Hand-over note after the visit to a firm that rents robot sets to schools.

They want a tracked desktop pet robot: a small talking head with a screen for its face, on a tracked base that it steers around a desk. Pupils must be able to lift the head off and keep talking to it. The base must then stop. They take 300 a year.

The robots get carried by the head, leaned on and knocked off desks 750 mm high. The firm's technician changes batteries and tracks between rentals with small hand tools.

What they need:
- Fits a case pocket 80 mm wide, 80 mm long and 95 mm high; 170 g at most.
- At least 60 mm/s on a desk, turns on the spot, climbs a 15° ramp.
- Survives a hand pressing on the head with 20 N.
- The head comes off with less than 10 N, but the base stays on when the robot is picked up by its head.
- A picture at least 24 mm square.
- A 45-minute lesson of talking and driving without a lead.
- Full again in three hours from one USB-C lead on their 5 V, 2 A adapters. The head must also charge alone. Plug bodies are up to 12.35 x 6.5 mm.
- 3.7 V supply: their carriage rules allow only single lithium cells, each with its own protection.
- Some robots get a camera on top of the head later. Leave a way in for its 24-way flat cable, 12.5 mm wide at the end.
- Classrooms, 10 to 35 °C, dry, with dust and hair.

The maker is a small electronics workshop. It can take on one simple forming tool at most, and one person assembles each robot by hand.

## Design

**What the classroom does to it**

1. **Driving load.** I size for the full 170 g, which weighs 1.67 N. With 45 mm of track on the desk and friction of 0.8, a turn on the spot takes 0.8 × 1.67 × 45 / 4 = 15 N mm. Over tracks 55.8 mm apart that is 0.27 N a track. The ramp adds 1.67 × sin 15° / 2 = 0.22 N.

2. **Leaning load.** Pressed at the head's edge, 19.75 mm off the middle, one side takes 20 × (0.5 + 19.75 / 55.8) = 17 N. I let one wheel carry it all, as the limit for a press further back.

**A head that lives alone**

3. **Two complete units.** The head has its own cell, controller, charger and USB-C socket. The base has its own cell, motor driver, charger and socket. One cell in the base would silence the lifted head. One 500 mAh cell in the head would feed 0.45 A of talk and 0.4 A of driving for only 0.5 / 0.85 h = 35 minutes. With a cell each, the head runs 67 minutes and the base 75.

4. **Magnets join them.** A latch strong enough to carry the base would take the full wrench when a pupil grabs the head sideways. I use a bought four-contact magnetic connector that lets go at 5 N. The base weighs about 0.98 N, so it hangs on safely. The connector's oval body stands 1 mm above the plinth and enters the head's floor, which keeps side loads off the spring pins. The contacts carry 5 V, ground and two serial lines, so one lead in the base charges both cells. When the serial line goes silent, the base stops.

**Two motors in a body too narrow for them**

5. **Staggered drives.** An N20 gearmotor is 26 mm long with its terminals. Two end to end, with walls and tracks, make 52 + 3.2 + 33.6 = 88.8 mm, over the 80 allowed. So one motor drives the left rear wheel and the other the right front. The robot is 72.6 mm wide, and the base's cell lies between the motors.

6. **Torque.** The band's middle runs at a radius of 9.45 mm. Each drive needs 0.49 × 9.45 = 4.6 N mm, plus about 3.2 × 0.3 × 1.75 = 1.7 for friction at the idler under its band pull. The 150:1 motor is rated at 20 N mm and stalls at 90. At 80 rpm the band moves 8.38 × 9.45 = 79 mm/s.

7. **Motor mounting.** Each motor lies on the tray's floor between saddles. Two countersunk M1.6 screws draw its face to the side wall. A clamp holds it down through foam and roofs its open gears against hair.

**Tracks without an adjuster**

8. **One silicone band a side.** Linked plates with 20 lugs a track would mean 12,000 links a year to pin by hand. An endless band needs one mould, and that is the one tool we can take on.

9. **Tension from stretch.** The band is moulded 2% short and pulls about 1.6 N in each run. A sliding idler would add parts to set and to work loose. With friction of 0.5 over half a turn, the band passes about 2.1 N before it slips on the drum. That is three times the 0.67 N of traction and idler drag, and well under the 9.5 N a stalled motor could pull. Square flanges 1.5 mm high give the band no ramp to climb in a turn.

10. **Wheels.** Drums are 17 mm across. The drive wheel has a D-bore and a set screw in a steel nut, because a printed bore can't be trusted to hold a press fit. The idler's bore is drilled to 3.75 mm for a 3.5 mm steel shoulder axle, screwed into a brass insert. At 17 N on the ground and 3.2 N of band pull, up to 10.4 mm from its first thread with its end play, the axle's 1.8 mm relief sees up to 180 / 0.573 = 314 MPa. Drawn free-cutting bar yields above 400. Tightening adds to the stress, so a torque that keeps within the 86 left is still to be worked out.

11. **Side blocks** fill the gap between the wheels, 1 mm clear of the flanges. Their ears are clamped by the cover's screws.

**Packing the head front to back**

12. **Order of layers.** Display, main board, cell and speaker stand one behind another in a depth of 35.5 mm. The connector board lies over the floor. The 1.54 inch square display gives 1.54 × 25.4 / √2 = 27.7 mm of picture.

13. **Head cell.** It lies unglued in a cradle, between foam squeezed 25%, and slides out once the main board is off.

14. **Face.** The bezel snaps in with two barbs 0.4 mm high. Their holding faces slope 40°, so they cam out when the chin is pried at two notches.

15. **Camera.** A channel along the crown and a gate 14 mm wide behind the bezel let the flat cable be laid in, down to a 24-way socket on the main board's front.

**Making 300 a year**

- Tray, cover, side blocks, clamps, wheels, head shell and bezel: filament prints in ABS. Moulding them would take eight tools. Side walls are 1.6 mm. Each piece is turned on the bed to suit its show faces, its bores or the supports it needs.
- Tracks: silicone, pressed in a two-part mould that opens along the axles.
- Idler axles: turned, slotted and nickel plated.
- Gaskets, tape, pads and foil: cut from adhesive sheet.
- Boards: FR4, etched and reflowed.
- Bought: gearmotors, cells, display, speaker, microphone, radio module, dock, connectors, screws.

**Leads**

- The base cell's and dock's leads use 2 A plugs pressed in from above, as does the head cell's. Motors, speaker, microphone and touch pads use 1 A plugs.
- The dock's lead is 80 mm long, so the cover can lie beside the tray while it is plugged in.
- A ten-way header joins the head's two boards.

**Assembly**

1. Drill the idlers and melt the inserts into the tray.
2. Fit motors, face screws, clamps and drive wheels, then idlers on their axles. Hang the side blocks on their pegs.
3. Tape in the cell, screw down the drive board, screw the dock's half under the cover's deck, plug in the leads, and close the cover with four screws from below.
4. Stretch the tracks over the flanges.
5. In the head, fit touch pads, microphone, speaker and connector board. Plug in the cell through its empty cradle and slide it home.
6. Plug the leads into the main board and screw it down, bond the display to the bezel, latch its cable, snap on the bezel, dock the head.

For service, the tracks pull off by hand. Four screws open the base, and two more free the drive board, which lies over its cell. The bezel and two screws free the head's cell.

**Check against the brief**

- Size: met. 72.6 mm wide, about 71 long with the tracks stretched on, about 87 high, in 80 x 80 x 95.
- Mass: met by estimate, 147 g of the 170 allowed; to be weighed.
- Speed: met by calculation, 79 mm/s at 3.7 V against 60. About 65 remains at 3.3 V under load, a thin margin to be tested.
- Turning and ramp: torque met. The ramp needs friction of 0.27; grip is to be tested.
- 20 N press: the axles hold by calculation in bending alone. The head stands upright, on a deck as deep as itself and a plinth that reaches to within 2.5 mm of its edges. Leaning back 8° on a plinth of 31 x 23 mm, its rear edge would overhang by 13 mm, and 20 × 13 = 260 N mm would tip it off magnets that hold 5 × 9.6 = 48. Upright, 20 × 2.5 = 50 N mm of tipping from a press straight down meets at least 5 × 15 = 75 from the magnets. Only 25 / 42 = 0.6 N sideways at the crown uses up the difference, so a slanting press at an edge still tips the head off. Head and plinth need a deeper guide against tipping, and the fall tests must include that. The printed pieces and the motors' bushes are to be tested.
- Falls from 750 mm: to be tested.
- Head release and carrying: met at 5 N, between the base's 0.98 and the 10 allowed. Jerks above 5 times the base's weight will part them; if carrying reaches that, the magnets must be stronger.
- Picture: met, 27.7 mm against 24.
- 45 minutes: met by calculation, 67 at the head.
- Three-hour charge: 500 / 255 is two hours plus the taper; to be tested.
- One lead, and the head charging alone: met. Both chargers draw 0.51 A of the 2 A.
- USB-C plug: the bays take 12.6 x 6.8 mm, which leaves little over 0.1 mm a side; to be tested on printed pieces.
- Single protected 3.7 V cells: met.
- Camera cable: its 12.5 mm end passes the 14 mm gate, but the channel is 12 mm wide. The firm must give the width behind the end, and the channel be widened if that is more. The cable will pass in front of the radio's aerial, so range is to be tested with it in. The camera's holder is still to be designed, and the model doesn't have it: it must fit the 95 − 87 = 8 mm of height left in the case pocket and hold the camera through falls.
- Base stops without its head: depends on firmware; to be tested.
- Battery and track changes: met. The base's cell needs fresh tape.
- Dust and hair: gears are roofed, but hair can still wind round the axles; to be tested.
- 10 to 35 °C: to be tested, above all at 35 °C with both cells on charge.
- One tool: met.
- 300 a year by one person: not shown; printing and assembly hours are still to be timed.

Trade-offs I accept, but for the first and last, which stay open:
- There is no edge sensor, so the robot can drive off a desk. The base needs one, unless the firm, still to be asked, can do without.
- There are no encoders, so it won't hold an exact line or distance.
- A slack band is replaced, not adjusted.
- The drive wheel's set screw is reached only with the track off.
- The dock's 5 V contact is live while the base is on USB. A 1 A resettable fuse on the drive board protects it, but a paper clip on the magnets can still short it. The board needs a switch that feeds it only under a head.

design.py (build123d, millimetres) builds the pieces and their assembly, and ends with product, the parts list, where each made piece names the folder of its shop programs. Its other words: bodies: what moves as one, the first standing still; joins: how the copies of a body hold; joints: a tree, each at 0 in the pose drawn; holds_by: the pair that keeps a setting, or hand, or load; loose: taken away before the rest moves; stops: copies that meet at the end of a range; couples: gears, screws, belts and cables; rolls: how it runs on the floor; cables: drawn only; order: each copy with the way it comes from, and how far; show: about six seconds of the product at work; along: threaded on before the wire is fixed; in_place: wound, tied or threaded where it sits; yearly: how many are made in a year; spec: the ratings, loads, sizes and flows of such a product; drives: what moves each axis. Part 1 of 2:

FILE: design.py
"""ESP-a talking cube head, docked by magnets on a tracked base. It faces -y; its own left is +x."""

import math
from functools import cache

from build123d import *


# ---- Printed shells and their screws
WALL, RIB, FIT, EDGE_R, LEAD_IN, REVEAL = 1.6, 1.2, 0.2, 2.5, 0.3, 0.25
SCREW_D, SCREW_HEAD_D, SCREW_HEAD_H = 2, 3.8, 1.66
BOARD_SCREW, SHORT_SCREW, LONG_SCREW = 6, 8, 10
SCREW_RIM_H, SCREW_CROWN_D, SCREW_TIP_D, SCREW_TIP_L, CROSS_W, CROSS_H = 0.96, 2.6, 0.4, 1.6, 0.5, 0.96
BOSS_D, PILOT_D, CLEAR_D, COUNTERBORE_D = 4.4, 1.6, 2.3, 4.2

# ---- Base body
BODY_W, BODY_L, BELLY_Z, SEAM_Z = 39, 66, 6, 17.8
CHIN_Z, CHIN_RUN, CHIN_R = 12, 4, 3.5
NOSE_Z, TAIL_Z, ROOF_ANGLE, CREASE_R = 32, 31, 28, 3
NECK_Y, NECK_Z = -16, 44.6
PLINTH_W, PLINTH_L, PLINTH_H, PLINTH_Y = 35.3, 31.3, 0.4, 17.75  # its top reaches to within 2.5 of the head's edges
LIP_T, LIP_H = 1, 1.6
POST_D, POST_X, POST_Y, POST_SEAT_Z, COVER_BOSS_H = 6, 15.9, 7, 13.8, 8.5
BLOCK_L, BLOCK_H, BLOCK_W, BLOCK_R, BLOCK_GAP = 24, 11.2, 16.2, 1.2, 1
EAR_L, PEG_D, PEG_H = 20, 2.4, 2.6
INNER_X, INNER_Y, FLOOR_Z = BODY_W / 2 - WALL, BODY_L / 2 - WALL, BELLY_Z + WALL
POSTS = [(side * POST_X, end * POST_Y) for side in (1, -1) for end in (1, -1)]

# ---- Wheels and tracks
WHEELBASE, AXLE_Z = 45, 12.6
WHEEL_W, FLANGE_R, DRUM_R, RIM_R, RIM_EDGE, FLANGE_T = 16.3, 10, 8.5, 7.9, 0.7, 0.9
HUB_D, HUB_SINK, HUB_BORE, SPOKES, SPOKE_T, POCKET = 6.6, 1.4, 4.8, 6, 0.9, 7
DRIVE_SPIN, IDLER_SPIN = 15, 38
BAND_W, BAND_T, BAND_R, BAND_CENTRES = 13.6, 1.9, 8.2, 44.4  # drawn as moulded, sunk in the drums; fitted, it is stretched 2% and pulls 1.6 N
LUGS, LUG_L, LUG_FOOT, LUG_TOP, FIRST_LUG = 20, 4.6, 10.8, 8, 3.2
AXLE_D, AXLE_HEAD_D, AXLE_HEAD_H, IDLER_BORE_L, END_PLAY = 3.5, 4.5, 1.5, 11, 0.5
AXLE_THREAD, AXLE_PITCH, AXLE_THREAD_L, RELIEF_D, RELIEF_L = 2.5, 0.45, 5.5, 1.8, 1.5
AXLE_SLOT_W, AXLE_SLOT_H, AXLE_CHAMFER, SHOULDER_EDGE = 0.6, 0.7, 0.3, 0.1
INSERT_D, INSERT_L, INSERT_WALL, INSERT_ROOM = 3.5, 6, 2.2, 1  # brass heat-set insert M2.5
NUT_AF, NUT_H, WASHER_D, WASHER_T = 4, 1.6, 8, 0.5  # nut ISO 4032 M2, nylon washer M3.5
SET_SCREW_L, SET_KEY_AF, SET_KEY_L, SET_Z, SET_NUT_R = 5, 0.9, 1.9, 4, 4.6  # ISO 4026 M2 in the drive wheel
AXLE_Y, WHEEL_X = WHEELBASE / 2, BODY_W / 2 + WASHER_T
DRUM_W = BAND_W + 2 * FIT
TRACK_X = WHEEL_X + FLANGE_T + DRUM_W / 2
AXLE_L = WASHER_T + IDLER_BORE_L + END_PLAY
IDLER_BORE = 3.75  # drilled after printing

# ---- N20 gearmotors, staggered: left rear and right front
MOTOR_W, MOTOR_H, GEARBOX_L, CAN_L, PLATE_T = 12, 10, 9, 15, 0.8
SHAFT_D, SHAFT_FLAT, SHAFT_L, BUSH_D, BUSH_L, MOTOR_PLAY = 3, 2.5, 10, 4, 0.7, 0.3
SHAFT_INNER_L, FLAT_START, BUSH_PLAY, END_BUSH_D, END_BUSH_L = 4.8, 2, 0.06, 4.6, 1.2
MIDDLE_PLATE, PILLAR, PILLAR_D, GEAR_PIN, GEAR_PIN_D, FACE_HOLE_X, FACE_HOLE_D = 4.1, (4.7, 3.7), 2, (3.4, -2.4), 1, 4.5, 1.6
GEAR_D, GEAR_T, PINION_D, MOTOR_PINION_L, OUTPUT_GEAR_D, OUTPUT_GEAR_Z = 4.8, 0.6, 1.8, 1.8, 6.4, (-2.8, -0.9)
COMPOUND_GEARS = [(1, -8, -6.4), (-1, -7.2, -5.6), (1, -6.2, -3), (-1, -3.8, -1)]  # which pin, from, to
TERMINAL_Y, TERMINAL_L, TERMINAL_H, TERMINAL_T = 3.5, 2, 1.6, 0.4
FACE_SCREW_L, FACE_SCREW_PITCH, FACE_HEAD_D, FACE_HEAD_RIM = 2.5, 0.35, 3, 0.25  # ISO 7046 M1.6, which ends short of the gears
SADDLE_Z, SADDLES = 15, [(-5, -2), (11, INNER_X)]
CLAMP_SCREWS = [(15.3, 13.3), (-10.6, 27.6)]
CLAMP_T, SKIRT_X, SKIRT_H = 2.2, (0, 9), 3
CUSHION_L, CUSHION_W, CUSHION_T, CUSHION_SEAT, CUSHION_X = 8, 6, 1, 0.7, 4.5
MOTOR_END, MOTOR_TOP = INNER_X - GEARBOX_L - CAN_L, AXLE_Z + MOTOR_H / 2

# ---- Head: x across, y back from the face, z up from the chin
HEAD_W, HEAD_H, HEAD_D, REAR_R, BEZEL_D = 39.5, 42, 35.5, 10, 3.2
CHIN_TAPER, CROWN_TAPER = 1.5, 1
WINDOW, WINDOW_R, WINDOW_Z, FACE_T = 28.5, 1.2, 22.5, 0.9
CHANNEL_W, CHANNEL_Y, CHANNEL_Z, CHANNEL_R, CHANNEL_END_R, CHANNEL_WALL = 12, 4.4, 37.3, 1, 5, 1.4
MIC_X, MIC_Y, MIC_PORT_D = 13, 8.2, 1.6
ROOM_X, ROOM_FLOOR, ROOM_TOP, ROOM_BACK = HEAD_W / 2 - WALL, 2.2, 40.1, HEAD_D - WALL
BEZEL_LIP_L, SNAP_Y, SNAP_W, SNAP_BARB, SNAP_Z, SNAP_STEM_W = 4, 5.1, 10, 0.4, 22, 16
SNAP_RETURN = 40  # the barbs' holding faces, from the way the bezel comes off
PRY_X, PRY_W, PRY_L = 13.7, 4, 0.8
CAMERA_SLOT_W = CHANNEL_W + 2 * CHANNEL_R  # for the optional camera's 24-way flat cable, whose end is 12.5 wide
GRILLE_SLOTS, GRILLE_PITCH, GRILLE_W, GRILLE_H = 6, 2.8, 1.2, 13
DISPLAY_W, DISPLAY_H, DISPLAY_T, DISPLAY_Z, TAIL_W, TAIL_T = 32, 34, 2, 21.4, 12, 0.2
MIC_D, MIC_H, BOOT_D, BOOT_H, MIC_SEAT, BOOT_SQUEEZE = 4, 1.5, 5.1, 2.2, 7, 0.2
SPEAKER_W, SPEAKER_H, SPEAKER_T, SPEAKER_Z, SPEAKER_SEAT_Y, SPEAKER_RIM = 30, 20, 8, 22, 32, 2
SPEAKER_PLAY, SPEAKER_FRAME_Y = 0.3, 27
HEAD_CELL, BASE_CELL, CELL_T = (32, 20), (27, 25), 9  # types 902030 and 902525, each 2 longer than its number for the protection board
TERRACE_L, TERRACE_T, CELL_PLAY, CELL_END_PLAY = 4.5, 5, 0.4, 0.6
CRADLE_Y, CRADLE_X, CRADLE_H, CRADLE_FLARE = 14.2, 9, 3, 0.6
CELL_FOAM_L, CELL_FOAM_W, CELL_FOAM_T, CELL_FOAM_Z, CELL_PAD_X, CELL_SQUEEZE = 12, 8, 3, 20, 5, 0.25
FOAM_T, TAPE_L, TAPE_W = 0.5, 24, 16
PAD_L, PAD_W, PAD_T, PAD_Y, PAD_X, PAD_Z = 13, 8, 0.1, 12, 12, 22.5
TOP_PAD_Y = 14.5
SPEAKER_Y = SPEAKER_SEAT_Y - FOAM_T - SPEAKER_T
SHELF_Z = SPEAKER_Z - SPEAKER_H / 2 - SPEAKER_PLAY
CELL_Y, CELL_Z = SPEAKER_Y - CUSHION_T * (1 - CELL_SQUEEZE) - CELL_T / 2, SHELF_Z + HEAD_CELL[1] / 2

# ---- Four-contact magnetic dock, 2.54 pitch
DOCK_L, DOCK_W, DOCK_Y, DOCK_Z, DOCK_PITCH, DOCK_PIN_D, DOCK_PIN_L = 20, 6, 18, 1.5, 2.54, 1.4, 3
DOCK_PLUG_H, DOCK_PLATE_L, DOCK_PLATE_T, DOCK_SCREW_X = 9.5, 30, 1.6, 12.5
DOCK_FLANGE_L, DOCK_FLANGE_T, MAGNET_D, MAGNET_H, MAGNET_X = 22.8, 1, 4, 2, 7.2
DOCK_TAIL_D, DOCK_TAIL_L, DOCK_TAIL_HOLE = 0.7, 2.7, 1
DOCK_FLANGE_PLAY = 0.4  # between the flange of the head's half and the floor under it
GATE_TOP = ROOM_FLOOR - DOCK_FLANGE_PLAY
DOCK_PINS = [(k - 1.5) * DOCK_PITCH for k in range(4)]

# ---- Boards. Parts stand at (x, y, turn) on their board; at turn 0 a mouth faces -y.
BOARD_R, BOARD_HOLE = 1, 2.2
DRIVE_W, DRIVE_FRONT, DRIVE_REAR, DRIVE_Z, DRIVE_T = 35, -30.8, INNER_Y - FIT, 22, 1.2
DRIVE_SCREW = (14.8, -13.3)
WAIST_W, WAIST_L, NOTCH_X, NOTCH_L, CELL_WINDOW, CELL_WINDOW_Y = 25.6, 19.4, 14, 6, (6.4, 3.6), 13.8
MOTOR_SOCKETS = [(-6.9, 20.5, 270), (6.9, -20.5, 90)]
BASE_CELL_SOCKET, DOCK_SOCKET = (8, 5.5, 180), (0, 5.5, 180)
FUSE, FUSE_L, FUSE_W, FUSE_H = (-6, 5.5, 90), 3.2, 1.6, 0.8  # in the dock's 5 V line
PORT_SETBACK, BAY_W, BAY_H, BAY_DEPTH, NAIL_ROOM = 2.5, 12.6, 6.8, 0.8, 3.6  # the bay takes the 12.35 x 6.5 body of a USB Type-C plug
BASE_USB, BASE_SWITCH = (7, DRIVE_REAR - PORT_SETBACK, 180), (-7, DRIVE_REAR - PORT_SETBACK, 180)
MAIN_W, MAIN_BOTTOM, MAIN_EAR_TOP = 2 * (ROOM_X - FIT), ROOM_FLOOR + FIT, ROOM_TOP - FIT  # the shell's walls lead the header into its socket
MAIN_TOP, MAIN_EAR_X, MAIN_Y, MAIN_T = 35.4, 8, 7.4, 1
MAIN_SCREWS = [(14.9, 36.8), (-14.9, 8.8)]  # seen from behind
MIC_SOCKET, SPEAKER_SOCKET, TOUCH_SOCKET = (-14.2, 26.5, 180), (-12.7, 15.5, 180), (13.6, 15.5, 180)
DISPLAY_SOCKET_Z, CAMERA_SOCKET_Z = 14.5, 24.5  # the camera's opens upward, below the module's antenna
MODULE_L, MODULE_W, MODULE_T, SHIELD_L, SHIELD_W, SHIELD_T, ANTENNA_L = 25.5, 18, 0.8, 17.6, 15.8, 2.3, 6  # ESP32-S3-WROOM-1
MODULE = (0, MAIN_TOP - MODULE_L / 2, 0)
LINK_W, LINK_FRONT, LINK_REAR, LINK_Z, LINK_T, LINK_CORNER = 30.6, 10.5, ROOM_BACK - FIT, 5.2, 1, 4.6
LINK_SCREW_X, LINK_SCREW_Y, RAIL_X, GROOVE_PLAY = 12.6, 26, 12.7, 0.3
LINK_SCREWS = [(side * LINK_SCREW_X, LINK_SCREW_Y) for side in (1, -1)]
HEAD_CELL_SOCKET = (-0.5, 22.3, 90)
HEAD_USB, HEAD_SWITCH = (-4.7, LINK_REAR - PORT_SETBACK, 180), (5.6, LINK_REAR - PORT_SETBACK, 180)
BOOT_BUTTON, BUTTON_HOLE_D = (5.6, 25.5), 1.6

# ---- Bought connectors and switches
SH_PITCH, SH_MOUTH, SH_BACK, SH_H, SH_NOSE_L, SH_NOSE_H, SH_GRIP = 1, 2.575, 1.675, 2.9, 3, 1.7, 2  # JST SH, side entry
EZ_PITCH, EZ_FRONT, EZ_BACK, EZ_H, EZ_MATED_H = 1.2, 2.5, 2, 1.4, 1.55  # Molex Pico-EZmate, pressed in from above
EZ_FLOOR, EZ_WALL, EZ_KEY, EZ_WIRE_Z = 0.3, 0.6, 0.3, 0.9
USB_W, USB_H, USB_L, USB_SHELL, USB_HOLE_W, USB_HOLE_H = 8.94, 3.26, 7.35, 0.3, 9.6, 3.9  # USB Type-C
USB_R, USB_DEPTH, USB_TONGUE_W, USB_TONGUE_T = 1.3, 6.2, 6.7, 0.7
SWITCH_W, SWITCH_FRONT, SWITCH_BACK, SWITCH_H, SWITCH_THROW = 6.7, 1.6, 1, 1.4, 1.5
LEVER_W, LEVER_H, LEVER_REACH, LEVER_PLAY, LEVER_SLOT_W, LEVER_SLOT_H = 1.3, 0.8, 4.1, 0.1, 3.6, 1.6  # MSK-12C02 with the 2.5 lever
HEADER_WAYS, HEADER_PITCH, HEADER_H, HEADER_T, HEADER_PIN, HEADER_PIN_L, STRIP_L = 10, 1.27, 2, 1.5, 0.4, 3, 4.4
STRIP_Z = HEADER_T + LEAD_IN  # the two stay apart, so that neither board pushes the other
FPC_W, FPC_MOUTH, FPC_BACK, FPC_H = 9.1, 4.4, 1.2, 2  # 12 ways at 0.5 pitch
CAMERA_FPC_W = 15.1  # 24 ways at 0.5 pitch
SH_NOSE_RIM, SH_KEY_RIM, PLUG_GRIP = 0.2, 0.6, 0.04
HEADER_Z = LINK_Z + LINK_T + HEADER_H / 2

# ---- Frames
DECK = Pos(0, NECK_Y, NECK_Z) * Rot(CHIN_TAPER, 0, 0)  # it rises to the rear as the chin does, so that the head stands upright
HEAD = DECK * Pos(0, 0, PLINTH_H) * Rot(-CHIN_TAPER, 0, 0)
DOCK = HEAD * Pos(0, DOCK_Y, DOCK_Z)
MAIN = HEAD * Plane((0, MAIN_Y, 0), x_dir=(-1, 0, 0), z_dir=(0, 1, 0)).location
LINK = HEAD * Pos(0, 0, LINK_Z)
DRIVE = Pos(0, 0, DRIVE_Z)
SIDES = [Rot(0, 0, 0), Rot(0, 0, 180)]
STANDING, HANGING = (Align.CENTER, Align.CENTER, Align.MIN), (Align.CENTER, Align.CENTER, Align.MAX)
CUT = Mode.SUBTRACT


def tan(degrees):
    return math.tan(math.radians(degrees))


def about(middle, size):
    return middle - size / 2, middle + size / 2


def block(x, y, z, mode=Mode.ADD):
    """A box between three pairs of coordinates."""
    with Locations(tuple(sum(pair) / 2 for pair in (x, y, z))):
        Box(*(abs(b - a) for a, b in (x, y, z)), mode=mode)


def peg(x, y, z, d, mode=Mode.ADD):
    """An upright cylinder between a pair of heights."""
    with Locations((x, y, min(z))):
        Cylinder(d / 2, abs(z[1] - z[0]), align=STANDING, mode=mode)


def pilot(mouth, depth):
    """The pilot of a tapping screw, with its lead-in; it runs down the -z of its place."""
    with Locations(mouth):
        Cylinder(PILOT_D / 2, depth, align=HANGING, mode=CUT)
        Cone(PILOT_D / 2, PILOT_D / 2 + LEAD_IN, LEAD_IN, align=HANGING, mode=CUT)


def countersink(mode, play=0):
    """A motor screw, or with play its hole; the head's top lies on z = 0."""
    head, shank = (FACE_HEAD_D + play) / 2, (FACE_HOLE_D + play) / 2
    with Locations((0, 0, -FACE_HEAD_RIM)):
        Cylinder(head, FACE_HEAD_RIM, align=STANDING, mode=mode)
        Cone(shank, head, head - shank, align=HANGING, mode=mode)
    Cylinder(shank, FACE_SCREW_L, align=HANGING, mode=mode)


def facing_back(y):
    """A plane across the robot at y, with x and z as its axes; it extrudes toward -y."""
    return Plane.XZ.offset(-y)


def port_bay(usb, switch, board_top):
    """A shallow bay round a USB-C socket and a switch, for the plug's body and a fingernail."""
    ends = [*about(usb[0], BAY_W), *about(switch[0], 2 * NAIL_ROOM)]
    with BuildSketch() as bay:
        with Locations((min(ends), board_top + USB_H / 2)):
            RectangleRounded(max(ends) - min(ends), BAY_H, RIB, align=(Align.MIN, Align.CENTER))
    return bay.sketch


# ================================================================ Base

@cache
def base_skin(inset=0):
    """The base's outside; with an inset, the room in it."""
    half = BODY_L / 2
    ridge_y = (TAIL_Z - NOSE_Z) / (2 * tan(ROOF_ANGLE))
    hull = [(-half, CHIN_Z), (CHIN_RUN - half, BELLY_Z), (half - CHIN_RUN, BELLY_Z), (half, CHIN_Z), (half, TAIL_Z),
            (ridge_y, NOSE_Z + (half + ridge_y) * tan(ROOF_ANGLE)), (-half, NOSE_Z)]
    with BuildPart() as skin:
        with BuildSketch(Plane.YZ) as side:
            Polygon(*hull, align=None)
            fillet([v for v in side.vertices() if v.Y <= CHIN_Z], CHIN_R)
            fillet([v for v in side.vertices() if TAIL_Z <= v.Y <= NOSE_Z], CREASE_R)
            if inset:
                offset(amount=-inset)
        extrude(amount=BODY_W / 2 - inset, both=True)
        fillet([e for f in skin.faces().filter_by(Axis.X) for e in f.edges()], EDGE_R - inset)
        with BuildSketch(Plane.XY.offset(NOSE_Z)):  # the neck, which carries the deck under the whole depth of the head
            with Locations((0, NECK_Y + HEAD_D / 2)):
                RectangleRounded(BODY_W - 2 * inset, HEAD_D - 2 * inset, EDGE_R - inset)
        extrude(amount=NECK_Z - NOSE_Z + WALL)
        split(bisect_by=Plane(DECK).offset(-inset), keep=Keep.BOTTOM)
    return skin.part


def port_windows():
    """(x, width, sill, lintel) of the USB-C socket's and the switch's windows in the tail."""
    top = DRIVE_Z + DRIVE_T
    return [(BASE_USB[0], USB_HOLE_W, *about(top + USB_H / 2, USB_HOLE_H)), (BASE_SWITCH[0], LEVER_SLOT_W, *about(top + SWITCH_H / 2, LEVER_SLOT_H))]


@cache
def make_tray():
    seat, insert_boss = MOTOR_W + MOTOR_PLAY, INSERT_D + 2 * INSERT_WALL
    ledge, lip_y = SEAM_Z - WALL, INNER_Y - FIT
    with BuildPart() as tray:
        add(base_skin())
        add(base_skin(WALL), mode=CUT)
        split(bisect_by=Plane.XY.offset(SEAM_Z), keep=Keep.BOTTOM)
        with BuildSketch(Plane.XY.offset(SEAM_Z)):  # the seam's shadow line
            Rectangle(BODY_W + WALL, BODY_L + WALL)
            RectangleRounded(BODY_W - 2 * REVEAL, BODY_L - 2 * REVEAL, EDGE_R - REVEAL, mode=CUT)
        extrude(amount=-REVEAL, mode=CUT)
        # The inside is the same after half a turn: one motor, one idler, one board post and a sill for the screws a side
        with PolarLocations(0, 2):
            for x in SADDLES:
                block(x, (AXLE_Y - seat / 2 - RIB, BODY_L / 2), (BELLY_Z, SADDLE_Z))
            block((MOTOR_END - MOTOR_PLAY - RIB, MOTOR_END), about(AXLE_Y, 2 * TERMINAL_Y), (BELLY_Z, FLOOR_Z + TERMINAL_L))
            block((-INNER_X, INSERT_L + INSERT_ROOM + WALL - BODY_W / 2), about(AXLE_Y, insert_boss), (BELLY_Z, AXLE_Z + insert_boss / 2))
            block((POST_X - POST_D / 2, INNER_X), (DRIVE_SCREW[1] - BOSS_D / 2, AXLE_Y - seat / 2), (BELLY_Z, ledge))
            for x, y in CLAMP_SCREWS:
                peg(x, y, (BELLY_Z, MOTOR_TOP), BOSS_D)
            for x, y in (CLAMP_SCREWS[0], DRIVE_SCREW):
                block((x, INNER_X), about(y, WALL), (BELLY_Z, MOTOR_TOP))
        add(base_skin(), mode=Mode.INTERSECT)
        with PolarLocations(0, 2):
            peg(*DRIVE_SCREW, (ledge, DRIVE_Z), BOSS_D)
        with BuildSketch(Plane.YZ):
            Polygon((INNER_Y, ledge - RIB), (INNER_Y, SEAM_Z), (lip_y, SEAM_Z), (lip_y, SEAM_Z + LIP_H - LEAD_IN),
                    (lip_y - LEAD_IN, SEAM_Z + LIP_H), (lip_y - LIP_T, SEAM_Z + LIP_H), (lip_y - LIP_T, ledge), align=None)
            mirror(about=Plane.YZ)
        extrude(amount=INNER_X - EDGE_R + WALL, both=True)
        # A rest for the board, and the tongues that close the cover's windows from below
        block(about(0, WAIST_W), (lip_y - LIP_T, lip_y), (SEAM_Z, DRIVE_Z))
        for x, width, sill, _ in port_windows():
            block(about(x, width - 2 * FIT), (lip_y, BODY_L / 2), (SEAM_Z, DRIVE_Z))
            block(about(x, width - 2 * FIT), (INNER_Y, BODY_L / 2), (DRIVE_Z, sill))
        with BuildSketch(facing_back(BODY_L / 2)):
            add(port_bay(BASE_USB, BASE_SWITCH, DRIVE_Z + DRIVE_T))
        extrude(amount=BAY_DEPTH, mode=CUT)
        block(about(0, BASE_CELL[1] + 2 * CELL_PLAY), about(0, BASE_CELL[0] + 2 * CELL_END_PLAY), (FLOOR_Z, ledge), CUT)  # the cell's bay
        with BuildSketch(Plane.YZ.offset(MOTOR_END - MOTOR_PLAY)):
            with Locations((AXLE_Y, FLOOR_Z)):
                Rectangle(seat, SADDLE_Z - FLOOR_Z, align=(Align.CENTER, Align.MIN))
            with Locations((AXLE_Y, SADDLE_Z)):
                Trapezoid(seat + 2 * LEAD_IN, LEAD_IN, 45, rotation=180, align=(Align.CENTER, Align.MIN))
        motor_room = extrude(amount=INNER_X - MOTOR_END + MOTOR_PLAY, mode=Mode.PRIVATE)
        with PolarLocations(0, 2):
            add(motor_room, mode=CUT)
            block((INNER_X, BODY_W / 2), about(AXLE_Y, BUSH_D + 2 * FIT), (AXLE_Z, SEAM_Z), CUT)
            block((INNER_X - WALL, BODY_W / 2), about(0, EAR_L + 2 * FIT), (ledge, SEAM_Z), CUT)
            with Locations((POST_X, 0, ledge)):  # the side block hangs on this peg until the cover clamps it
                Cylinder(PEG_D / 2, PEG_H - LEAD_IN, align=STANDING)
                with Locations((0, 0, PEG_H - LEAD_IN)):
                    Cone(PEG_D / 2, PEG_D / 2 - LEAD_IN, LEAD_IN, align=STANDING)
            with Locations(*[Pos(BODY_W / 2, AXLE_Y + y, AXLE_Z) * Rot(0, 90, 0) for y in (FACE_HOLE_X, -FACE_HOLE_X)]):
                countersink(CUT, FIT)
            with Locations(Pos(INNER_X, AXLE_Y, AXLE_Z) * Rot(0, 90, 0)):
                Cylinder(BUSH_D / 2 + FIT, WALL, align=STANDING, mode=CUT)
            with Locations(Pos(-BODY_W / 2, AXLE_Y, AXLE_Z) * Rot(0, 90, 0)):  # the insert's hole, as the melt closes it
                Cone(INSERT_D / 2 + LEAD_IN, INSERT_D / 2, LEAD_IN, align=STANDING, mode=CUT)
                Cylinder(INSERT_D / 2, INSERT_L + INSERT_ROOM, align=STANDING, mode=CUT)
            for x, y in CLAMP_SCREWS:
                pilot(Pos(x, y, MOTOR_TOP), SHORT_SCREW)
            pilot(Pos(*DRIVE_SCREW, DRIVE_Z), SHORT_SCREW)
        for x, y in POSTS:
            peg(x, y, (BELLY_Z, POST_SEAT_Z), COUNTERBORE_D, CUT)
            peg(x, y, (BELLY_Z, ledge), CLEAR_D, CUT)
    return tray.part


@cache
def make_cover():
    with BuildPart() as cover:
        add(base_skin())
        add(base_skin(WALL), mode=CUT)
        split(bisect_by=Plane.XY.offset(SEAM_Z), keep=Keep.TOP)
        with BuildSketch(Plane(DECK)):
            with Locations((0, PLINTH_Y)):
                RectangleRounded(PLINTH_W, PLINTH_L, 2 * EDGE_R)
        extrude(amount=PLINTH_H, taper=45)
        for x, y in POSTS:
            peg(x, y, (SEAM_Z, SEAM_Z + COVER_BOSS_H), BOSS_D)
            block((x, math.copysign(INNER_X, x)), about(y, BOSS_D), (SEAM_Z, SEAM_Z + COVER_BOSS_H))
            pilot(Pos(x, y, SEAM_Z) * Rot(180, 0, 0), LONG_SCREW - SEAM_Z + POST_SEAT_Z + 1)
        # The dock's half comes up through the deck and is screwed to two bosses
        with Locations(DOCK):
            for side in (1, -1):
                peg(side * DOCK_SCREW_X, 0, (-DOCK_PLUG_H, -DOCK_Z - PLINTH_H), BOSS_D)
                pilot(Pos(side * DOCK_SCREW_X, 0, -DOCK_PLUG_H) * Rot(180, 0, 0), SHORT_SCREW - DOCK_PLATE_T + 0.5)
        with BuildSketch(Plane(DOCK)):
            SlotOverall(DOCK_L + 2 * FIT, DOCK_W + 2 * FIT)
        extrude(amount=-DOCK_PLUG_H, mode=CUT)
        with BuildSketch(facing_back(BODY_L / 2)):  # windows for the USB-C socket and the switch
            for x, width, sill, lintel in port_windows():
                with Locations((x, lintel)):
                    RectangleRounded(width, lintel - BELLY_Z, (lintel - sill) / 3, align=(Align.CENTER, Align.MAX))
        extrude(amount=WALL, mode=CUT)
        with BuildSketch(facing_back(BODY_L / 2)):
            add(port_bay(BASE_USB, BASE_SWITCH, DRIVE_Z + DRIVE_T))
        extrude(amount=BAY_DEPTH, mode=CUT)
    return cover.part


@cache
def make_side_block():
    """A cup that fills the gap between the wheels, scalloped round them. Its ear hangs on a peg of the tray, under the cover's screws."""
    scallop = FLANGE_R + BLOCK_GAP
    with BuildPart() as side_block:
        block((0, BLOCK_W), about(0, BLOCK_L), (-BLOCK_H, 0))
        fillet(side_block.edges().filter_by_position(Axis.X, BLOCK_W / 2, BLOCK_W), BLOCK_R)
        with Locations(*[Pos(0, y, AXLE_Z - SEAM_Z) * Rot(0, 90, 0) for y in (AXLE_Y, -AXLE_Y)]):
            Cylinder(scallop, BLOCK_W, align=STANDING, mode=CUT)
        block((0, BLOCK_W - WALL), about(0, WHEELBASE - 2 * (scallop + RIB)), (RIB - BLOCK_H, -WALL), CUT)
        block((POST_X - POST_D / 2 - BODY_W / 2, 0), about(0, EAR_L), (-WALL, 0))
        chamfer(side_block.edges().filter_by(Axis.Z).group_by(Axis.X)[0], LIP_T)
        for end in (1, -1):
            peg(POST_X - BODY_W / 2, end * POST_Y, (-WALL, 0), CLEAR_D, CUT)
        peg(POST_X - BODY_W / 2, 0, (-WALL, 0), PEG_D + FIT, CUT)
    return side_block.part


@cache
def make_motor_clamp():
    """Roofs the motor's open gears, and holds it down through a foam pad that is squeezed 30%."""
    width = MOTOR_W + MOTOR_PLAY + 2 * RIB
    (near_x, near_y), (far_x, far_y) = CLAMP_SCREWS
    with BuildPart() as clamp:
        with BuildSketch():
            with Locations((MOTOR_END, AXLE_Y)):
                Rectangle(near_x + BOSS_D / 2 - MOTOR_END, width, align=(Align.MIN, Align.CENTER))
            with Locations((near_x, near_y)):
                Rectangle(BOSS_D, BOSS_D, align=(Align.CENTER, Align.MIN))
            with Locations((far_x, AXLE_Y + width / 2)):
                Rectangle(MOTOR_END - far_x, AXLE_Y + width / 2 - far_y + LIP_T / 2, align=(Align.MIN, Align.MAX))
            with Locations(*CLAMP_SCREWS):
                Circle(BOSS_D / 2)
                Circle(CLEAR_D / 2, mode=CUT)
        extrude(amount=CLAMP_T)
        block(SKIRT_X, about(AXLE_Y, width), (-SKIRT_H, 0))
        block(SKIRT_X, about(AXLE_Y, MOTOR_W + MOTOR_PLAY), (-SKIRT_H, 0), CUT)
        block(about(CUSHION_X, CUSHION_L + 2 * FIT), about(AXLE_Y, CUSHION_W + 2 * FIT), (0, CUSHION_SEAT), CUT)
        chamfer(clamp.edges().filter_by(Axis.X).group_by(Axis.Z)[0].sort_by(Axis.Y)[1:3], LEAD_IN)
    return clamp.part


@cache
def wheel_blank():
    """A drum between two square flanges, which give the band no ramp to climb, with a dished, six-ribbed face; z runs outward from its inner face."""
    inner, outer, floor, bore = FLANGE_T, FLANGE_T + DRUM_W, WHEEL_W - POCKET, DRUM_R - RIB
    with BuildPart() as pockets:
        with BuildSketch(Plane.XZ):
            Polygon((HUB_D / 2, floor), (bore, floor), (bore, outer), (RIM_R, outer + RIM_R - bore), (RIM_R, WHEEL_W), (HUB_D / 2, WHEEL_W), align=None)
        revolve(axis=Axis.Z)
        with PolarLocations(0, SPOKES):
            block((0, FLANGE_R), about(0, SPOKE_T), (0, WHEEL_W), CUT)
    with BuildPart() as wheel:
        with BuildSketch(Plane.XZ) as section:
            Polygon((0, 0), (FLANGE_R - LEAD_IN, 0), (FLANGE_R, LEAD_IN), (FLANGE_R, inner), (DRUM_R, inner), (DRUM_R, outer), (FLANGE_R, outer),
                    (FLANGE_R, WHEEL_W), (RIM_R + LEAD_IN, WHEEL_W), (RIM_R, WHEEL_W - LEAD_IN), (HUB_D / 2, WHEEL_W - HUB_SINK), (0, WHEEL_W - HUB_SINK), align=None)
            fillet(section.vertices().group_by(Axis.Y)[-1].sort_by(Axis.X)[-1], RIM_EDGE)
        revolve(axis=Axis.Z)
        add(pockets.part, mode=CUT)
        peg(0, 0, (IDLER_BORE_L, WHEEL_W), HUB_BORE, CUT)
    return wheel.part


@cache
def make_drive_wheel():
    depth = INNER_X + SHAFT_L - WHEEL_X + LEAD_IN
    with BuildPart() as wheel:
        add(wheel_blank())
        with BuildSketch():  # for the N20's 3 mm D-shaft, 2.5 over the flat
            Circle((SHAFT_D + FIT) / 2)
            with Locations((0, SHAFT_FLAT - SHAFT_D / 2 + FIT / 2)):
                Rectangle(SHAFT_D, SHAFT_D, align=(Align.CENTER, Align.MIN), mode=CUT)
        extrude(amount=depth, mode=CUT)
        Cone(SHAFT_D / 2 + LEAD_IN, SHAFT_D / 4, LEAD_IN + SHAFT_D / 4, align=STANDING, mode=CUT)
        # Under the track, a set screw bears on the flat; its nut drops in from the inner face
        with BuildSketch(facing_back(SET_NUT_R)):
            with Locations((0, SET_Z)):
                RegularPolygon((NUT_AF + FIT) / 2, 6, major_radius=False, rotation=30)
                Rectangle(NUT_AF + FIT, SET_Z, align=(Align.CENTER, Align.MAX))
        extrude(amount=NUT_H + FIT, mode=CUT)
        with Locations(Pos(0, 0, SET_Z) * Rot(-90, 0, 0)):
            Cylinder(CLEAR_D / 2, FLANGE_R, align=STANDING, mode=CUT)
    return wheel.part


@cache
def make_idler():
    with BuildPart() as wheel:
        add(wheel_blank())
        peg(0, 0, (0, WHEEL_W), IDLER_BORE, CUT)
        Cone(IDLER_BORE / 2 + LEAD_IN, IDLER_BORE / 2, LEAD_IN, align=STANDING, mode=CUT)
    return wheel.part


@cache
def make_idler_axle():
    """A slotted shoulder screw, M2.5 at its tip; the shoulder lies on z = 0 and is drawn against the brass insert."""
    top, c = AXLE_L + AXLE_HEAD_H, AXLE_CHAMFER
    with BuildPart() as axle:
        with BuildSketch(Plane.XZ):
            Polygon((0, -AXLE_THREAD_L), (AXLE_THREAD / 2 - c, -AXLE_THREAD_L), (AXLE_THREAD / 2, c - AXLE_THREAD_L), (AXLE_THREAD / 2, -RELIEF_L),
                    (RELIEF_D / 2, -RELIEF_L), (RELIEF_D / 2, 0), (AXLE_D / 2 - SHOULDER_EDGE, 0), (AXLE_D / 2, SHOULDER_EDGE), (AXLE_D / 2, AXLE_L),
                    (AXLE_HEAD_D / 2, AXLE_L), (AXLE_HEAD_D / 2, top), (0, top), align=None)
        revolve(axis=Axis.Z)
        block(about(0, AXLE_HEAD_D), about(0, AXLE_SLOT_W), (top - AXLE_SLOT_H, top), CUT)
    return axle.part


def lug_places():
    """Evenly spaced along the middle of the band, from the top of the rear wheel forward."""
    radius = BAND_R + BAND_T / 2
    pitch = (2 * BAND_CENTRES + 2 * math.pi * radius) / LUGS
    for k in range(LUGS // 2):
        run = FIRST_LUG + k * pitch
        place = Pos(BAND_CENTRES / 2 - min(run, BAND_CENTRES), 0) * Rot(0, 0, math.degrees(max(run - BAND_CENTRES, 0) / radius))
        yield from (side * place for side in SIDES)


@cache
def make_track():
    """An endless band about z, smooth inside and square at its edges, with lugs that are bevelled at both ends."""
    back = BAND_R + BAND_T
    with BuildPart() as lug:
        with BuildSketch(Plane.YZ):
            Polygon((BAND_R, -LUG_FOOT / 2), (back, -LUG_FOOT / 2), (AXLE_Z, -LUG_TOP / 2), (AXLE_Z, LUG_TOP / 2), (back, LUG_FOOT / 2), (BAND_R, LUG_FOOT / 2), align=None)
        extrude(amount=LUG_L / 2, both=True)
    with BuildPart() as track:
        with BuildSketch():
            SlotCenterToCenter(BAND_CENTRES, 2 * back)
        extrude(amount=BAND_W / 2, both=True)
        with Locations(*lug_places()):
            add(lug.part)
        with BuildSketch():
            SlotCenterToCenter(BAND_CENTRES, 2 * AXLE_Z)
            SlotCenterToCenter(BAND_CENTRES, 2 * BAND_R, mode=CUT)
        extrude(amount=BAND_W, both=True, mode=Mode.INTERSECT)
    return track.part


# ================================================================ Head

@cache
def head_skin():
    with BuildPart() as skin:
        with BuildSketch(Plane.YZ):
            Polygon((0, 0), (HEAD_D, HEAD_D * tan(CHIN_TAPER)), (HEAD_D, HEAD_H - HEAD_D * tan(CROWN_TAPER)), (0, HEAD_H), align=None)
        extrude(amount=HEAD_W / 2, both=True)
        fillet(skin.edges().filter_by(Axis.Z).group_by(Axis.Y)[-1], REAR_R)
        flats = skin.faces().sort_by(Axis.Z)
        fillet([*flats[0].edges(), *flats[-1].edges(), *skin.edges().filter_by(Axis.Z).group_by(Axis.Y)[0]], EDGE_R)
    return skin.part


@cache
def head_room():
    with BuildPart() as room:
        block(about(0, 2 * ROOM_X), (0, ROOM_BACK), (ROOM_FLOOR, ROOM_TOP))
        fillet(room.edges().filter_by(Axis.Z).group_by(Axis.Y)[-1], REAR_R - WALL)
        fillet([e for f in room.faces().filter_by(Axis.Z) for e in f.edges() if e.center().Y > 0], EDGE_R - WALL)
    return room.part


@cache
def head_hollow():
    """The shell's room, less all that stands in it."""
    frame_w, frame_h = SPEAKER_W + 2 * SPEAKER_PLAY, SPEAKER_H + 2 * SPEAKER_PLAY
    board_back, link_top = MAIN_Y + MAIN_T, LINK_Z + LINK_T
    bay_x, bay_h = HEAD_CELL[0] / 2 + CELL_END_PLAY, HEAD_CELL[1] + 2 * CELL_PLAY
    bay_top = SHELF_Z + bay_h
    with BuildPart() as inside:
        block(about(0, CHANNEL_W + 2 * CHANNEL_WALL), (CHANNEL_Y, HEAD_D), (CHANNEL_Z - CHANNEL_WALL, HEAD_H))
        block(about(0, CHANNEL_W + 2 * CHANNEL_WALL), (HEAD_D - CHANNEL_END_R, HEAD_D), (SPEAKER_Z, HEAD_H))
        block(about(0, HEAD_W), (SPEAKER_FRAME_Y, HEAD_D), (SHELF_Z - RIB, bay_top + RIB))  # the speaker's frame
        for side in (1, -1):
            wall = side * HEAD_W / 2
            # A sill and a rib back the main board; the sill also takes the connector board's groove and screw
            block((side * RAIL_X, wall), (board_back, HEAD_D), (0, SHELF_Z))
            block((side * bay_x, wall), (board_back, HEAD_D), (bay_top, bay_top + RIB))
            block((side * (LINK_SCREW_X - BOSS_D / 2), wall), (LINK_SCREW_Y - BOSS_D / 2, HEAD_D), (link_top, SHELF_Z))
            # The cell's cradle: a ledge under each end, and a guide at each corner
            block((side * CRADLE_X, wall), (CRADLE_Y, HEAD_D), (SHELF_Z - RIB, SHELF_Z))
            for z in ((SHELF_Z, SHELF_Z + CRADLE_H), (bay_top - CRADLE_H, bay_top + RIB)):
                block((side * RAIL_X, wall), (CRADLE_Y, HEAD_D), z)
        block(about(0, 2 * bay_x), (0, SPEAKER_Y), (SHELF_Z, bay_top), CUT)
        with BuildSketch(facing_back(CRADLE_Y)):
            with Locations((0, SHELF_Z + bay_h / 2)):
                Rectangle(2 * (bay_x + CRADLE_FLARE), bay_h + 2 * CRADLE_FLARE)
        extrude(amount=-CRADLE_FLARE, taper=45, mode=CUT)
        block(about(0, frame_w), (0, SPEAKER_SEAT_Y), about(SPEAKER_Z, frame_h), CUT)
        block(about(0, SPEAKER_W - 2 * SPEAKER_RIM), (0, HEAD_D), about(SPEAKER_Z, SPEAKER_H - 2 * SPEAKER_RIM), CUT)
        block(about(0, LINK_W + 2 * FIT), (0, HEAD_D), (LINK_Z - GROOVE_PLAY, link_top), CUT)
        with BuildSketch(Plane.YZ):
            with Locations((board_back, link_top - (LINK_T + GROOVE_PLAY) / 2)):
                Trapezoid(LINK_T + GROOVE_PLAY + 2 * LEAD_IN, LEAD_IN, 45, rotation=-90, align=(Align.CENTER, Align.MIN))
        extrude(amount=LINK_W / 2 + FIT, both=True, mode=CUT)
        x, z = MAIN_SCREWS[0]  # the upper boss, run into its corner
        block((-x, -HEAD_W / 2), (board_back, HEAD_D), (z - BOSS_D / 2, HEAD_H))
        block(about(-x, BOSS_D), (board_back, HEAD_D), (z, HEAD_H))
        with Locations(Pos(-x, board_back, z) * Rot(-90, 0, 0)):
            Cylinder(BOSS_D / 2, HEAD_D - board_back, align=STANDING)
        with BuildSketch(Plane.YZ.offset(MIC_X)):  # the microphone's seat
            front, rear = about(MIC_Y, MIC_SEAT)
            Polygon((front, ROOM_TOP - BOOT_H), (rear, ROOM_TOP - BOOT_H), (rear + BOOT_H, ROOM_TOP), (front, ROOM_TOP), align=None)
        extrude(amount=MIC_SEAT / 2, both=True)
        peg(MIC_X, MIC_Y, (ROOM_TOP - BOOT_H, ROOM_TOP), BOOT_D - BOOT_SQUEEZE, CUT)
    with BuildPart() as hollow:
        add(head_room())
        add(inside.part, mode=CUT)
    return hollow.part


def dock_gate(play):
    """The slot in the head's floor through which the dock's half slides in."""
    with BuildSketch() as gate:
        with Locations((0, DOCK_Y)):
            SlotOverall(DOCK_L + 2 * play, DOCK_W + 2 * play)
            Rectangle(DOCK_L + 2 * play, DOCK_Y - BEZEL_D, align=(Align.CENTER, Align.MAX))
    return gate.sketch


@cache
def make_head_shell():
    with BuildPart() as shell:
        add(head_skin())
        split(bisect_by=facing_back(BEZEL_D), keep=Keep.BOTTOM)
        with BuildSketch(Plane.YZ) as channel:
            Polygon((CHANNEL_Y, CHANNEL_Z), (HEAD_D, CHANNEL_Z), (HEAD_D, CHANNEL_Z - 2 * CHANNEL_END_R), (HEAD_D + WALL, CHANNEL_Z - 2 * CHANNEL_END_R),
                    (HEAD_D + WALL, HEAD_H + WALL), (CHANNEL_Y, HEAD_H + WALL), align=None)
            fillet([v for v in channel.vertices() if (v.X, v.Y) == (HEAD_D, CHANNEL_Z)], CHANNEL_END_R)
        extrude(amount=CHANNEL_W / 2, both=True, mode=CUT)
        brink = [e for e in shell.edges() if abs(abs(e.center().X) - CHANNEL_W / 2) < 1e-3 and e.center().Z > CHANNEL_Z + CHANNEL_R and e.center().Y > CHANNEL_Y + CHANNEL_R]
        fillet(brink, CHANNEL_R)
        add(head_hollow(), mode=CUT)
        peg(MIC_X, MIC_Y, (ROOM_TOP, HEAD_H), MIC_PORT_D, CUT)
        with Locations((MIC_X, MIC_Y, HEAD_H - MIC_Y * tan(CROWN_TAPER) - REVEAL)):
            Cone(MIC_PORT_D / 2, MIC_PORT_D / 2 + 2 * REVEAL, 2 * REVEAL, align=STANDING, mode=CUT)
        # The channel opens to the seam, so that a camera's cable is laid in with the bezel off
        block(about(0, CAMERA_SLOT_W), (BEZEL_D, CHANNEL_Y), (CHANNEL_Z, HEAD_H), CUT)
        extrude(dock_gate(FIT), amount=ROOM_FLOOR, mode=CUT)
        # The floor is sunk beside the gate, so that the dock's flange slides in free while its board runs in the grooves
        block(about(0, 2 * RAIL_X), (BEZEL_D, DOCK_Y + DOCK_W / 2 + FIT), (GATE_TOP, ROOM_FLOOR), CUT)
        peg(*BOOT_BUTTON, (0, ROOM_FLOOR), BUTTON_HOLE_D, CUT)
        with BuildSketch(facing_back(HEAD_D)):  # grille, USB-C socket and switch
            with Locations((0, SPEAKER_Z)), GridLocations(GRILLE_PITCH, 1, GRILLE_SLOTS, 1):
                SlotOverall(GRILLE_H, GRILLE_W, rotation=90)
            with Locations((HEAD_USB[0], LINK_Z + LINK_T + USB_H / 2)):
                RectangleRounded(USB_HOLE_W, USB_HOLE_H, USB_HOLE_H / 3)
            with Locations((HEAD_SWITCH[0], LINK_Z + LINK_T + SWITCH_H / 2)):
                RectangleRounded(LEVER_SLOT_W, LEVER_SLOT_H, LEVER_SLOT_H / 3)
        extrude(amount=WALL, mode=CUT)
        with BuildSketch(facing_back(HEAD_D)):
            add(port_bay(HEAD_USB, HEAD_SWITCH, LINK_Z + LINK_T))
        extrude(amount=BAY_DEPTH, mode=CUT)
        for x, z in MAIN_SCREWS:
            pilot(Pos(-x, MAIN_Y + MAIN_T, z) * Rot(90, 0, 0), SHORT_SCREW)
        for x, y in LINK_SCREWS:  # driven from below, they take the push of the USB plug
            peg(x, y, (0, LINK_Z), COUNTERBORE_D, CUT)
            pilot(Pos(x, y, LINK_Z + LINK_T) * Rot(180, 0, 0), BOARD_SCREW)
        # Recesses for the bezel's barbs, midway between the ribs where the walls spring most, and two notches that start a pick into the seam
        with BuildSketch(Plane.XY.offset(SNAP_Z)):
            depth, brink, lip_end = SNAP_BARB + FIT / 2, SNAP_Y - FIT / 2, BEZEL_D + BEZEL_LIP_L
            Polygon((0, brink), (ROOM_X, brink), (ROOM_X + depth, brink + depth / tan(SNAP_RETURN)), (ROOM_X + depth, lip_end), (0, lip_end), align=None)
            mirror(about=Plane.YZ)
        extrude(amount=SNAP_W / 2 + LEAD_IN, both=True, mode=CUT)
        for side in (1, -1):
            block(about(side * PRY_X, PRY_W), (BEZEL_D, BEZEL_D + PRY_L), (0, ROOM_FLOOR), CUT)
    return shell.part


@cache
def make_bezel():
    lip_x, lip_end = ROOM_X - FIT, BEZEL_D + BEZEL_LIP_L
    with BuildPart() as bezel:
        add(head_skin())
        split(bisect_by=facing_back(BEZEL_D), keep=Keep.TOP)
        chamfer(bezel.faces().sort_by(Axis.Y)[-1].edges(), REVEAL)
        # A tab is the channel's front wall; a camera's cable passes under it
        block(about(0, CAMERA_SLOT_W - FIT), (BEZEL_D, CHANNEL_Y), (DISPLAY_Z + DISPLAY_H / 2 + FIT, HEAD_H))
        # A tongue closes the gate in the shell's floor in front of the dock's half
        with BuildSketch():
            add(dock_gate(0))
            with Locations((0, DOCK_Y)):
                SlotOverall(DOCK_L + 2 * FIT, DOCK_W + 2 * FIT, mode=CUT)
            with Locations((0, DOCK_Y - DOCK_W / 4)):
                Rectangle(HEAD_W, DOCK_W, align=(Align.CENTER, Align.MIN), mode=CUT)
        extrude(amount=GATE_TOP)
        add(head_skin(), mode=Mode.INTERSECT)
        with BuildSketch(facing_back(lip_end)):  # lips
            with Locations((0, (ROOM_FLOOR + ROOM_TOP) / 2)):
                RectangleRounded(2 * lip_x, ROOM_TOP - ROOM_FLOOR - 2 * FIT, EDGE_R - WALL)
                Rectangle(2 * (lip_x - LIP_T), ROOM_TOP - ROOM_FLOOR - 2 * (FIT + LIP_T), mode=CUT)
                Rectangle(DOCK_L + 4 * FIT, HEAD_H, mode=CUT)
            with Locations((0, HEAD_H / 2)):
                Rectangle(lip_x - LIP_T, HEAD_H, align=(Align.MIN, Align.MIN), mode=CUT)
        extrude(amount=BEZEL_LIP_L)
        for side in (1, -1):  # a stout stem behind each barb
            block((side * (lip_x - WALL), side * lip_x), (BEZEL_D, lip_end), about(SNAP_Z, SNAP_STEM_W))
        with BuildSketch(Plane.XY.offset(SNAP_Z)):  # barbs, which cam out when the chin is pried
            tip_x, tip_y = ROOM_X + SNAP_BARB, SNAP_Y + SNAP_BARB / tan(SNAP_RETURN)
            Polygon((lip_x, SNAP_Y - FIT / tan(SNAP_RETURN)), (tip_x, tip_y), (tip_x, tip_y + LEAD_IN), (lip_x, lip_end), align=None)
            mirror(about=Plane.YZ)
        extrude(amount=SNAP_W / 2, both=True)
        block(about(0, DISPLAY_W + 2 * FIT), (FACE_T, BEZEL_D), about(DISPLAY_Z, DISPLAY_H + 2 * FIT), CUT)
        block(about(0, TAIL_W + 2 * LIP_T), (FACE_T, BEZEL_D), (DISPLAY_Z - DISPLAY_H / 2 - LIP_T, DISPLAY_Z), CUT)
        with BuildSketch(facing_back(FACE_T)):
            with Locations((0, WINDOW_Z)):
                RectangleRounded(WINDOW, WINDOW, WINDOW_R)
        extrude(amount=FACE_T, mode=CUT)
        chamfer(bezel.faces().sort_by(Axis.Y)[0].inner_wires()[0].edges(), REVEAL)
    return bezel.part


# ================================================================ Pieces cut from sheet

@cache
def make_display_gasket():
    with BuildPart() as gasket:
        with BuildSketch():
            RectangleRounded(DISPLAY_W, DISPLAY_H, FOAM_T)
            with Locations((0, WINDOW_Z - DISPLAY_Z)):
                RectangleRounded(WINDOW, WINDOW, WINDOW_R, mode=CUT)
        extrude(amount=FOAM_T)
    return gasket.part


@cache
def make_speaker_gasket():
    with BuildPart() as gasket:
        with BuildSketch():
            RectangleRounded(SPEAKER_W, SPEAKER_H, SPEAKER_RIM)
            RectangleRounded(SPEAKER_W - 2 * SPEAKER_RIM, SPEAKER_H - 2 * SPEAKER_RIM, SPEAKER_RIM, mode=CUT)
        extrude(amount=FOAM_T)
    return gasket.part


@cache
def make_cell_tape():
    with BuildPart() as tape:
        with BuildSketch():
            RectangleRounded(TAPE_L, TAPE_W, BOARD_R)
        extrude(amount=FOAM_T)
    return tape.part


@cache
def make_foam_pad():
    with BuildPart() as pad:
        with BuildSketch():
            RectangleRounded(CUSHION_L, CUSHION_W, BOARD_R)
        extrude(amount=CUSHION_T)
    return pad.part


@cache
def make_cell_cushion():
    with BuildPart() as cushion:
        with BuildSketch():
            RectangleRounded(CELL_FOAM_L, CELL_FOAM_W, BOARD_R)
        extrude(amount=CELL_FOAM_T)
    return cushion.part


@cache
def make_touch_pad():
    with BuildPart() as pad:
        with BuildSketch():
            RectangleRounded(PAD_W, PAD_L, BOARD_R)
        extrude(amount=PAD_T)
    return pad.part

# ================================================================ Bare boards

@cache
def make_drive_board():
    with BuildPart() as board:
        with BuildSketch() as outline:
            with Locations((0, DRIVE_FRONT)):
                Rectangle(DRIVE_W, DRIVE_REAR - DRIVE_FRONT, align=(Align.CENTER, Align.MIN))
            with PolarLocations(0, 2):
                with Locations((WAIST_W / 2, 0)):  # round the cover's bosses
                    Rectangle(DRIVE_W, WAIST_L, align=(Align.MIN, Align.CENTER), mode=CUT)
                with Locations((NOTCH_X, MOTOR_SOCKETS[1][1])):  # for a motor's lead
                    Rectangle(DRIVE_W, NOTCH_L, align=(Align.MIN, Align.CENTER), mode=CUT)
            with Locations((BASE_CELL_SOCKET[0], CELL_WINDOW_Y)):  # for the cell's plug
                Rectangle(*CELL_WINDOW, mode=CUT)
            fillet(outline.vertices(), BOARD_R)
            with PolarLocations(0, 2), Locations(DRIVE_SCREW):
                Circle(BOARD_HOLE / 2, mode=CUT)
        extrude(amount=DRIVE_T)
    return board.part


@cache
def make_main_board():
    half = MAIN_W / 2
    with BuildPart() as board:
        with BuildSketch() as outline:
            Polygon((-half, MAIN_BOTTOM), (half, MAIN_BOTTOM), (half, MAIN_EAR_TOP), (MAIN_EAR_X, MAIN_EAR_TOP), (MAIN_EAR_X, MAIN_TOP), (-half, MAIN_TOP), align=None)
            fillet(outline.vertices(), BOARD_R)
            with Locations(*MAIN_SCREWS):
                Circle(BOARD_HOLE / 2, mode=CUT)
        extrude(amount=MAIN_T)
    return board.part


@cache
def make_connector_board():
    with BuildPart() as board:
        with BuildSketch() as outline:
            with Locations((0, LINK_FRONT)):
                Rectangle(LINK_W, LINK_REAR - LINK_FRONT, align=(Align.CENTER, Align.MIN))
            chamfer(outline.vertices().group_by(Axis.Y)[-1], LINK_CORNER)
            fillet(outline.vertices().group_by(Axis.Y)[0], BOARD_R)
            with Locations(*LINK_SCREWS):
                Circle(BOARD_HOLE / 2, mode=CUT)
            with Locations(*[(x, DOCK_Y) for x in DOCK_PINS]):
                Circle(DOCK_TAIL_HOLE / 2, mode=CUT)
        extrude(amount=LINK_T)
    return board.part


# ================================================================ Bought parts, to their catalogue sizes

@cache
def make_screw(length):
    with BuildPart() as screw:
        with BuildSketch(Plane.XZ):
            Polygon((0, -length), (SCREW_TIP_D / 2, -length), (SCREW_D / 2, SCREW_TIP_L - length), (SCREW_D / 2, 0), (SCREW_HEAD_D / 2, 0),
                    (SCREW_HEAD_D / 2, SCREW_RIM_H), (SCREW_CROWN_D / 2, SCREW_HEAD_H), (0, SCREW_HEAD_H), align=None)
        revolve(axis=Axis.Z)
        with PolarLocations(0, 2, angular_range=180):
            block(about(0, SCREW_D), about(0, CROSS_W), (SCREW_HEAD_H - CROSS_H, SCREW_HEAD_H), CUT)
    return screw.part


@cache
def make_nut():
    with BuildPart() as nut:
        with BuildSketch():
            RegularPolygon(NUT_AF / 2, 6, major_radius=False, rotation=30)
        extrude(amount=NUT_H)
        peg(0, 0, (0, NUT_H), SCREW_D, CUT)
    return nut.part


@cache
def make_insert():
    with BuildPart() as insert:
        peg(0, 0, (-INSERT_L, 0), INSERT_D)
        peg(0, 0, (-INSERT_L, 0), AXLE_THREAD, CUT)
    return insert.part


@cache
def make_motor_screw():
    with BuildPart() as screw:
        countersink(Mode.ADD)
        with PolarLocations(0, 2, angular_range=180):
            block(about(0, FACE_HOLE_D), about(0, LEAD_IN), (-CROSS_W, 0), CUT)
    return screw.part


@cache
def make_set_screw():
    with BuildPart() as screw:
        peg(0, 0, (-SET_SCREW_L, 0), SCREW_D)
        chamfer(screw.edges().sort_by(Axis.Z)[0], AXLE_CHAMFER)
        with BuildSketch():
            RegularPolygon(SET_KEY_AF / 2, 6, major_radius=False)
        extrude(amount=-SET_KEY_L, mode=CUT)
    return screw.part


@cache
def make_washer():
    with BuildPart() as washer:
        peg(0, 0, (0, WASHER_T), WASHER_D)
        peg(0, 0, (0, WASHER_T), AXLE_D + FIT, CUT)
    return washer.part


@cache
def make_gearbox():
    """Three brass plates on two pillars, with the compound gears on their pins; the face lies on z = 0."""
    with BuildPart() as gearbox:
        with BuildSketch(*[Plane.XY.offset(z) for z in (0, -MIDDLE_PLATE, PLATE_T - GEARBOX_L)]):
            RectangleRounded(MOTOR_W, MOTOR_H, PLATE_T)
        extrude(amount=-PLATE_T)
        with PolarLocations(0, 2):
            peg(*PILLAR, (-GEARBOX_L, 0), PILLAR_D)
            peg(*GEAR_PIN, (-GEARBOX_L, 0), GEAR_PIN_D)
            peg(FACE_HOLE_X, 0, (-PLATE_T, 0), FACE_HOLE_D, CUT)
        for side, start, end in COMPOUND_GEARS:
            x, y = (side * v for v in GEAR_PIN)
            peg(x, y, (start, start + GEAR_T), GEAR_D)
            peg(x, y, (start, end), PINION_D)
        peg(0, 0, (-GEARBOX_L, MOTOR_PINION_L - GEARBOX_L), PINION_D)
        peg(0, 0, (0, BUSH_L), BUSH_D)
        peg(0, 0, (-MIDDLE_PLATE - PLATE_T, BUSH_L), SHAFT_D + BUSH_PLAY, CUT)
    return gearbox.part


@cache
def make_motor_can():
    end = -GEARBOX_L - CAN_L
    with BuildPart() as can:
        with BuildSketch(Plane.XY.offset(end)):
            Circle(MOTOR_W / 2)
            Rectangle(MOTOR_W, MOTOR_H, mode=Mode.INTERSECT)
        extrude(amount=CAN_L)
        peg(0, 0, (end - END_BUSH_L, end), END_BUSH_D)
        for side in (1, -1):
            block(about(side * TERMINAL_Y, TERMINAL_T), about(0, TERMINAL_H), (end - TERMINAL_L, end))
    return can.part


@cache
def make_motor_shaft():
    with BuildPart() as shaft:
        peg(0, 0, (-SHAFT_INNER_L, SHAFT_L), SHAFT_D)
        chamfer(shaft.edges().sort_by(Axis.Z)[-1], FIT)
        peg(0, 0, OUTPUT_GEAR_Z, OUTPUT_GEAR_D)
        block(about(0, SHAFT_D), (SHAFT_FLAT - SHAFT_D / 2, SHAFT_D), (FLAT_START, SHAFT_L), CUT)
    return shaft.part


@cache
def make_cell(length, width):
    """The pouch lies on z = 0; its protection board sits on the terrace at -x."""
    with BuildPart() as cell:
        block((TERRACE_L - length / 2, length / 2), about(0, width), (0, CELL_T))
        fillet(cell.edges(), RIB)
        block((-length / 2, 0), about(0, width - 2 * RIB), about(CELL_T / 2, TERRACE_T))
    return cell.part


@cache
def make_radio_module():
    with BuildPart() as module:
        block(about(0, MODULE_W), about(0, MODULE_L), (0, MODULE_T))
        block(about(0, SHIELD_W), about(-ANTENNA_L / 2, SHIELD_L), (MODULE_T, MODULE_T + SHIELD_T))
    return module.part


@cache
def make_speaker():
    with BuildPart() as speaker:
        with BuildSketch():
            RectangleRounded(SPEAKER_W, SPEAKER_H, BOARD_R)
        extrude(amount=SPEAKER_T)
        with BuildSketch(Plane.XY.offset(SPEAKER_T)):
            SlotOverall(SPEAKER_W - 3 * SPEAKER_RIM, SPEAKER_H - 3 * SPEAKER_RIM)
            SlotOverall(SPEAKER_W - 5 * SPEAKER_RIM, SPEAKER_H - 5 * SPEAKER_RIM, mode=CUT)
        extrude(amount=-PLATE_T, mode=CUT)
    return speaker.part


@cache
def make_display():
    """The glass faces +z; its flat cable folds round the lower edge onto the back."""
    low = -DISPLAY_H / 2
    with BuildPart() as display:
        block(about(0, DISPLAY_W), about(0, DISPLAY_H), (-DISPLAY_T, 0))
        block(about(0, TAIL_W), (low - TAIL_T, low + LIP_T), (-DISPLAY_T - TAIL_T, -DISPLAY_T / 2))
    return display.part


@cache
def make_microphone():
    with BuildPart() as microphone:
        peg(0, 0, (0, MIC_H), MIC_D)
    return microphone.part


@cache
def make_microphone_boot():
    with BuildPart() as boot:
        peg(0, 0, (0, BOOT_H), BOOT_D)
        chamfer(boot.edges().sort_by(Axis.Z)[-1], LEAD_IN)
        peg(0, 0, (0, MIC_H), MIC_D - BOOT_SQUEEZE / 2, CUT)
        peg(0, 0, (0, BOOT_H), MIC_PORT_D, CUT)
    return boot.part
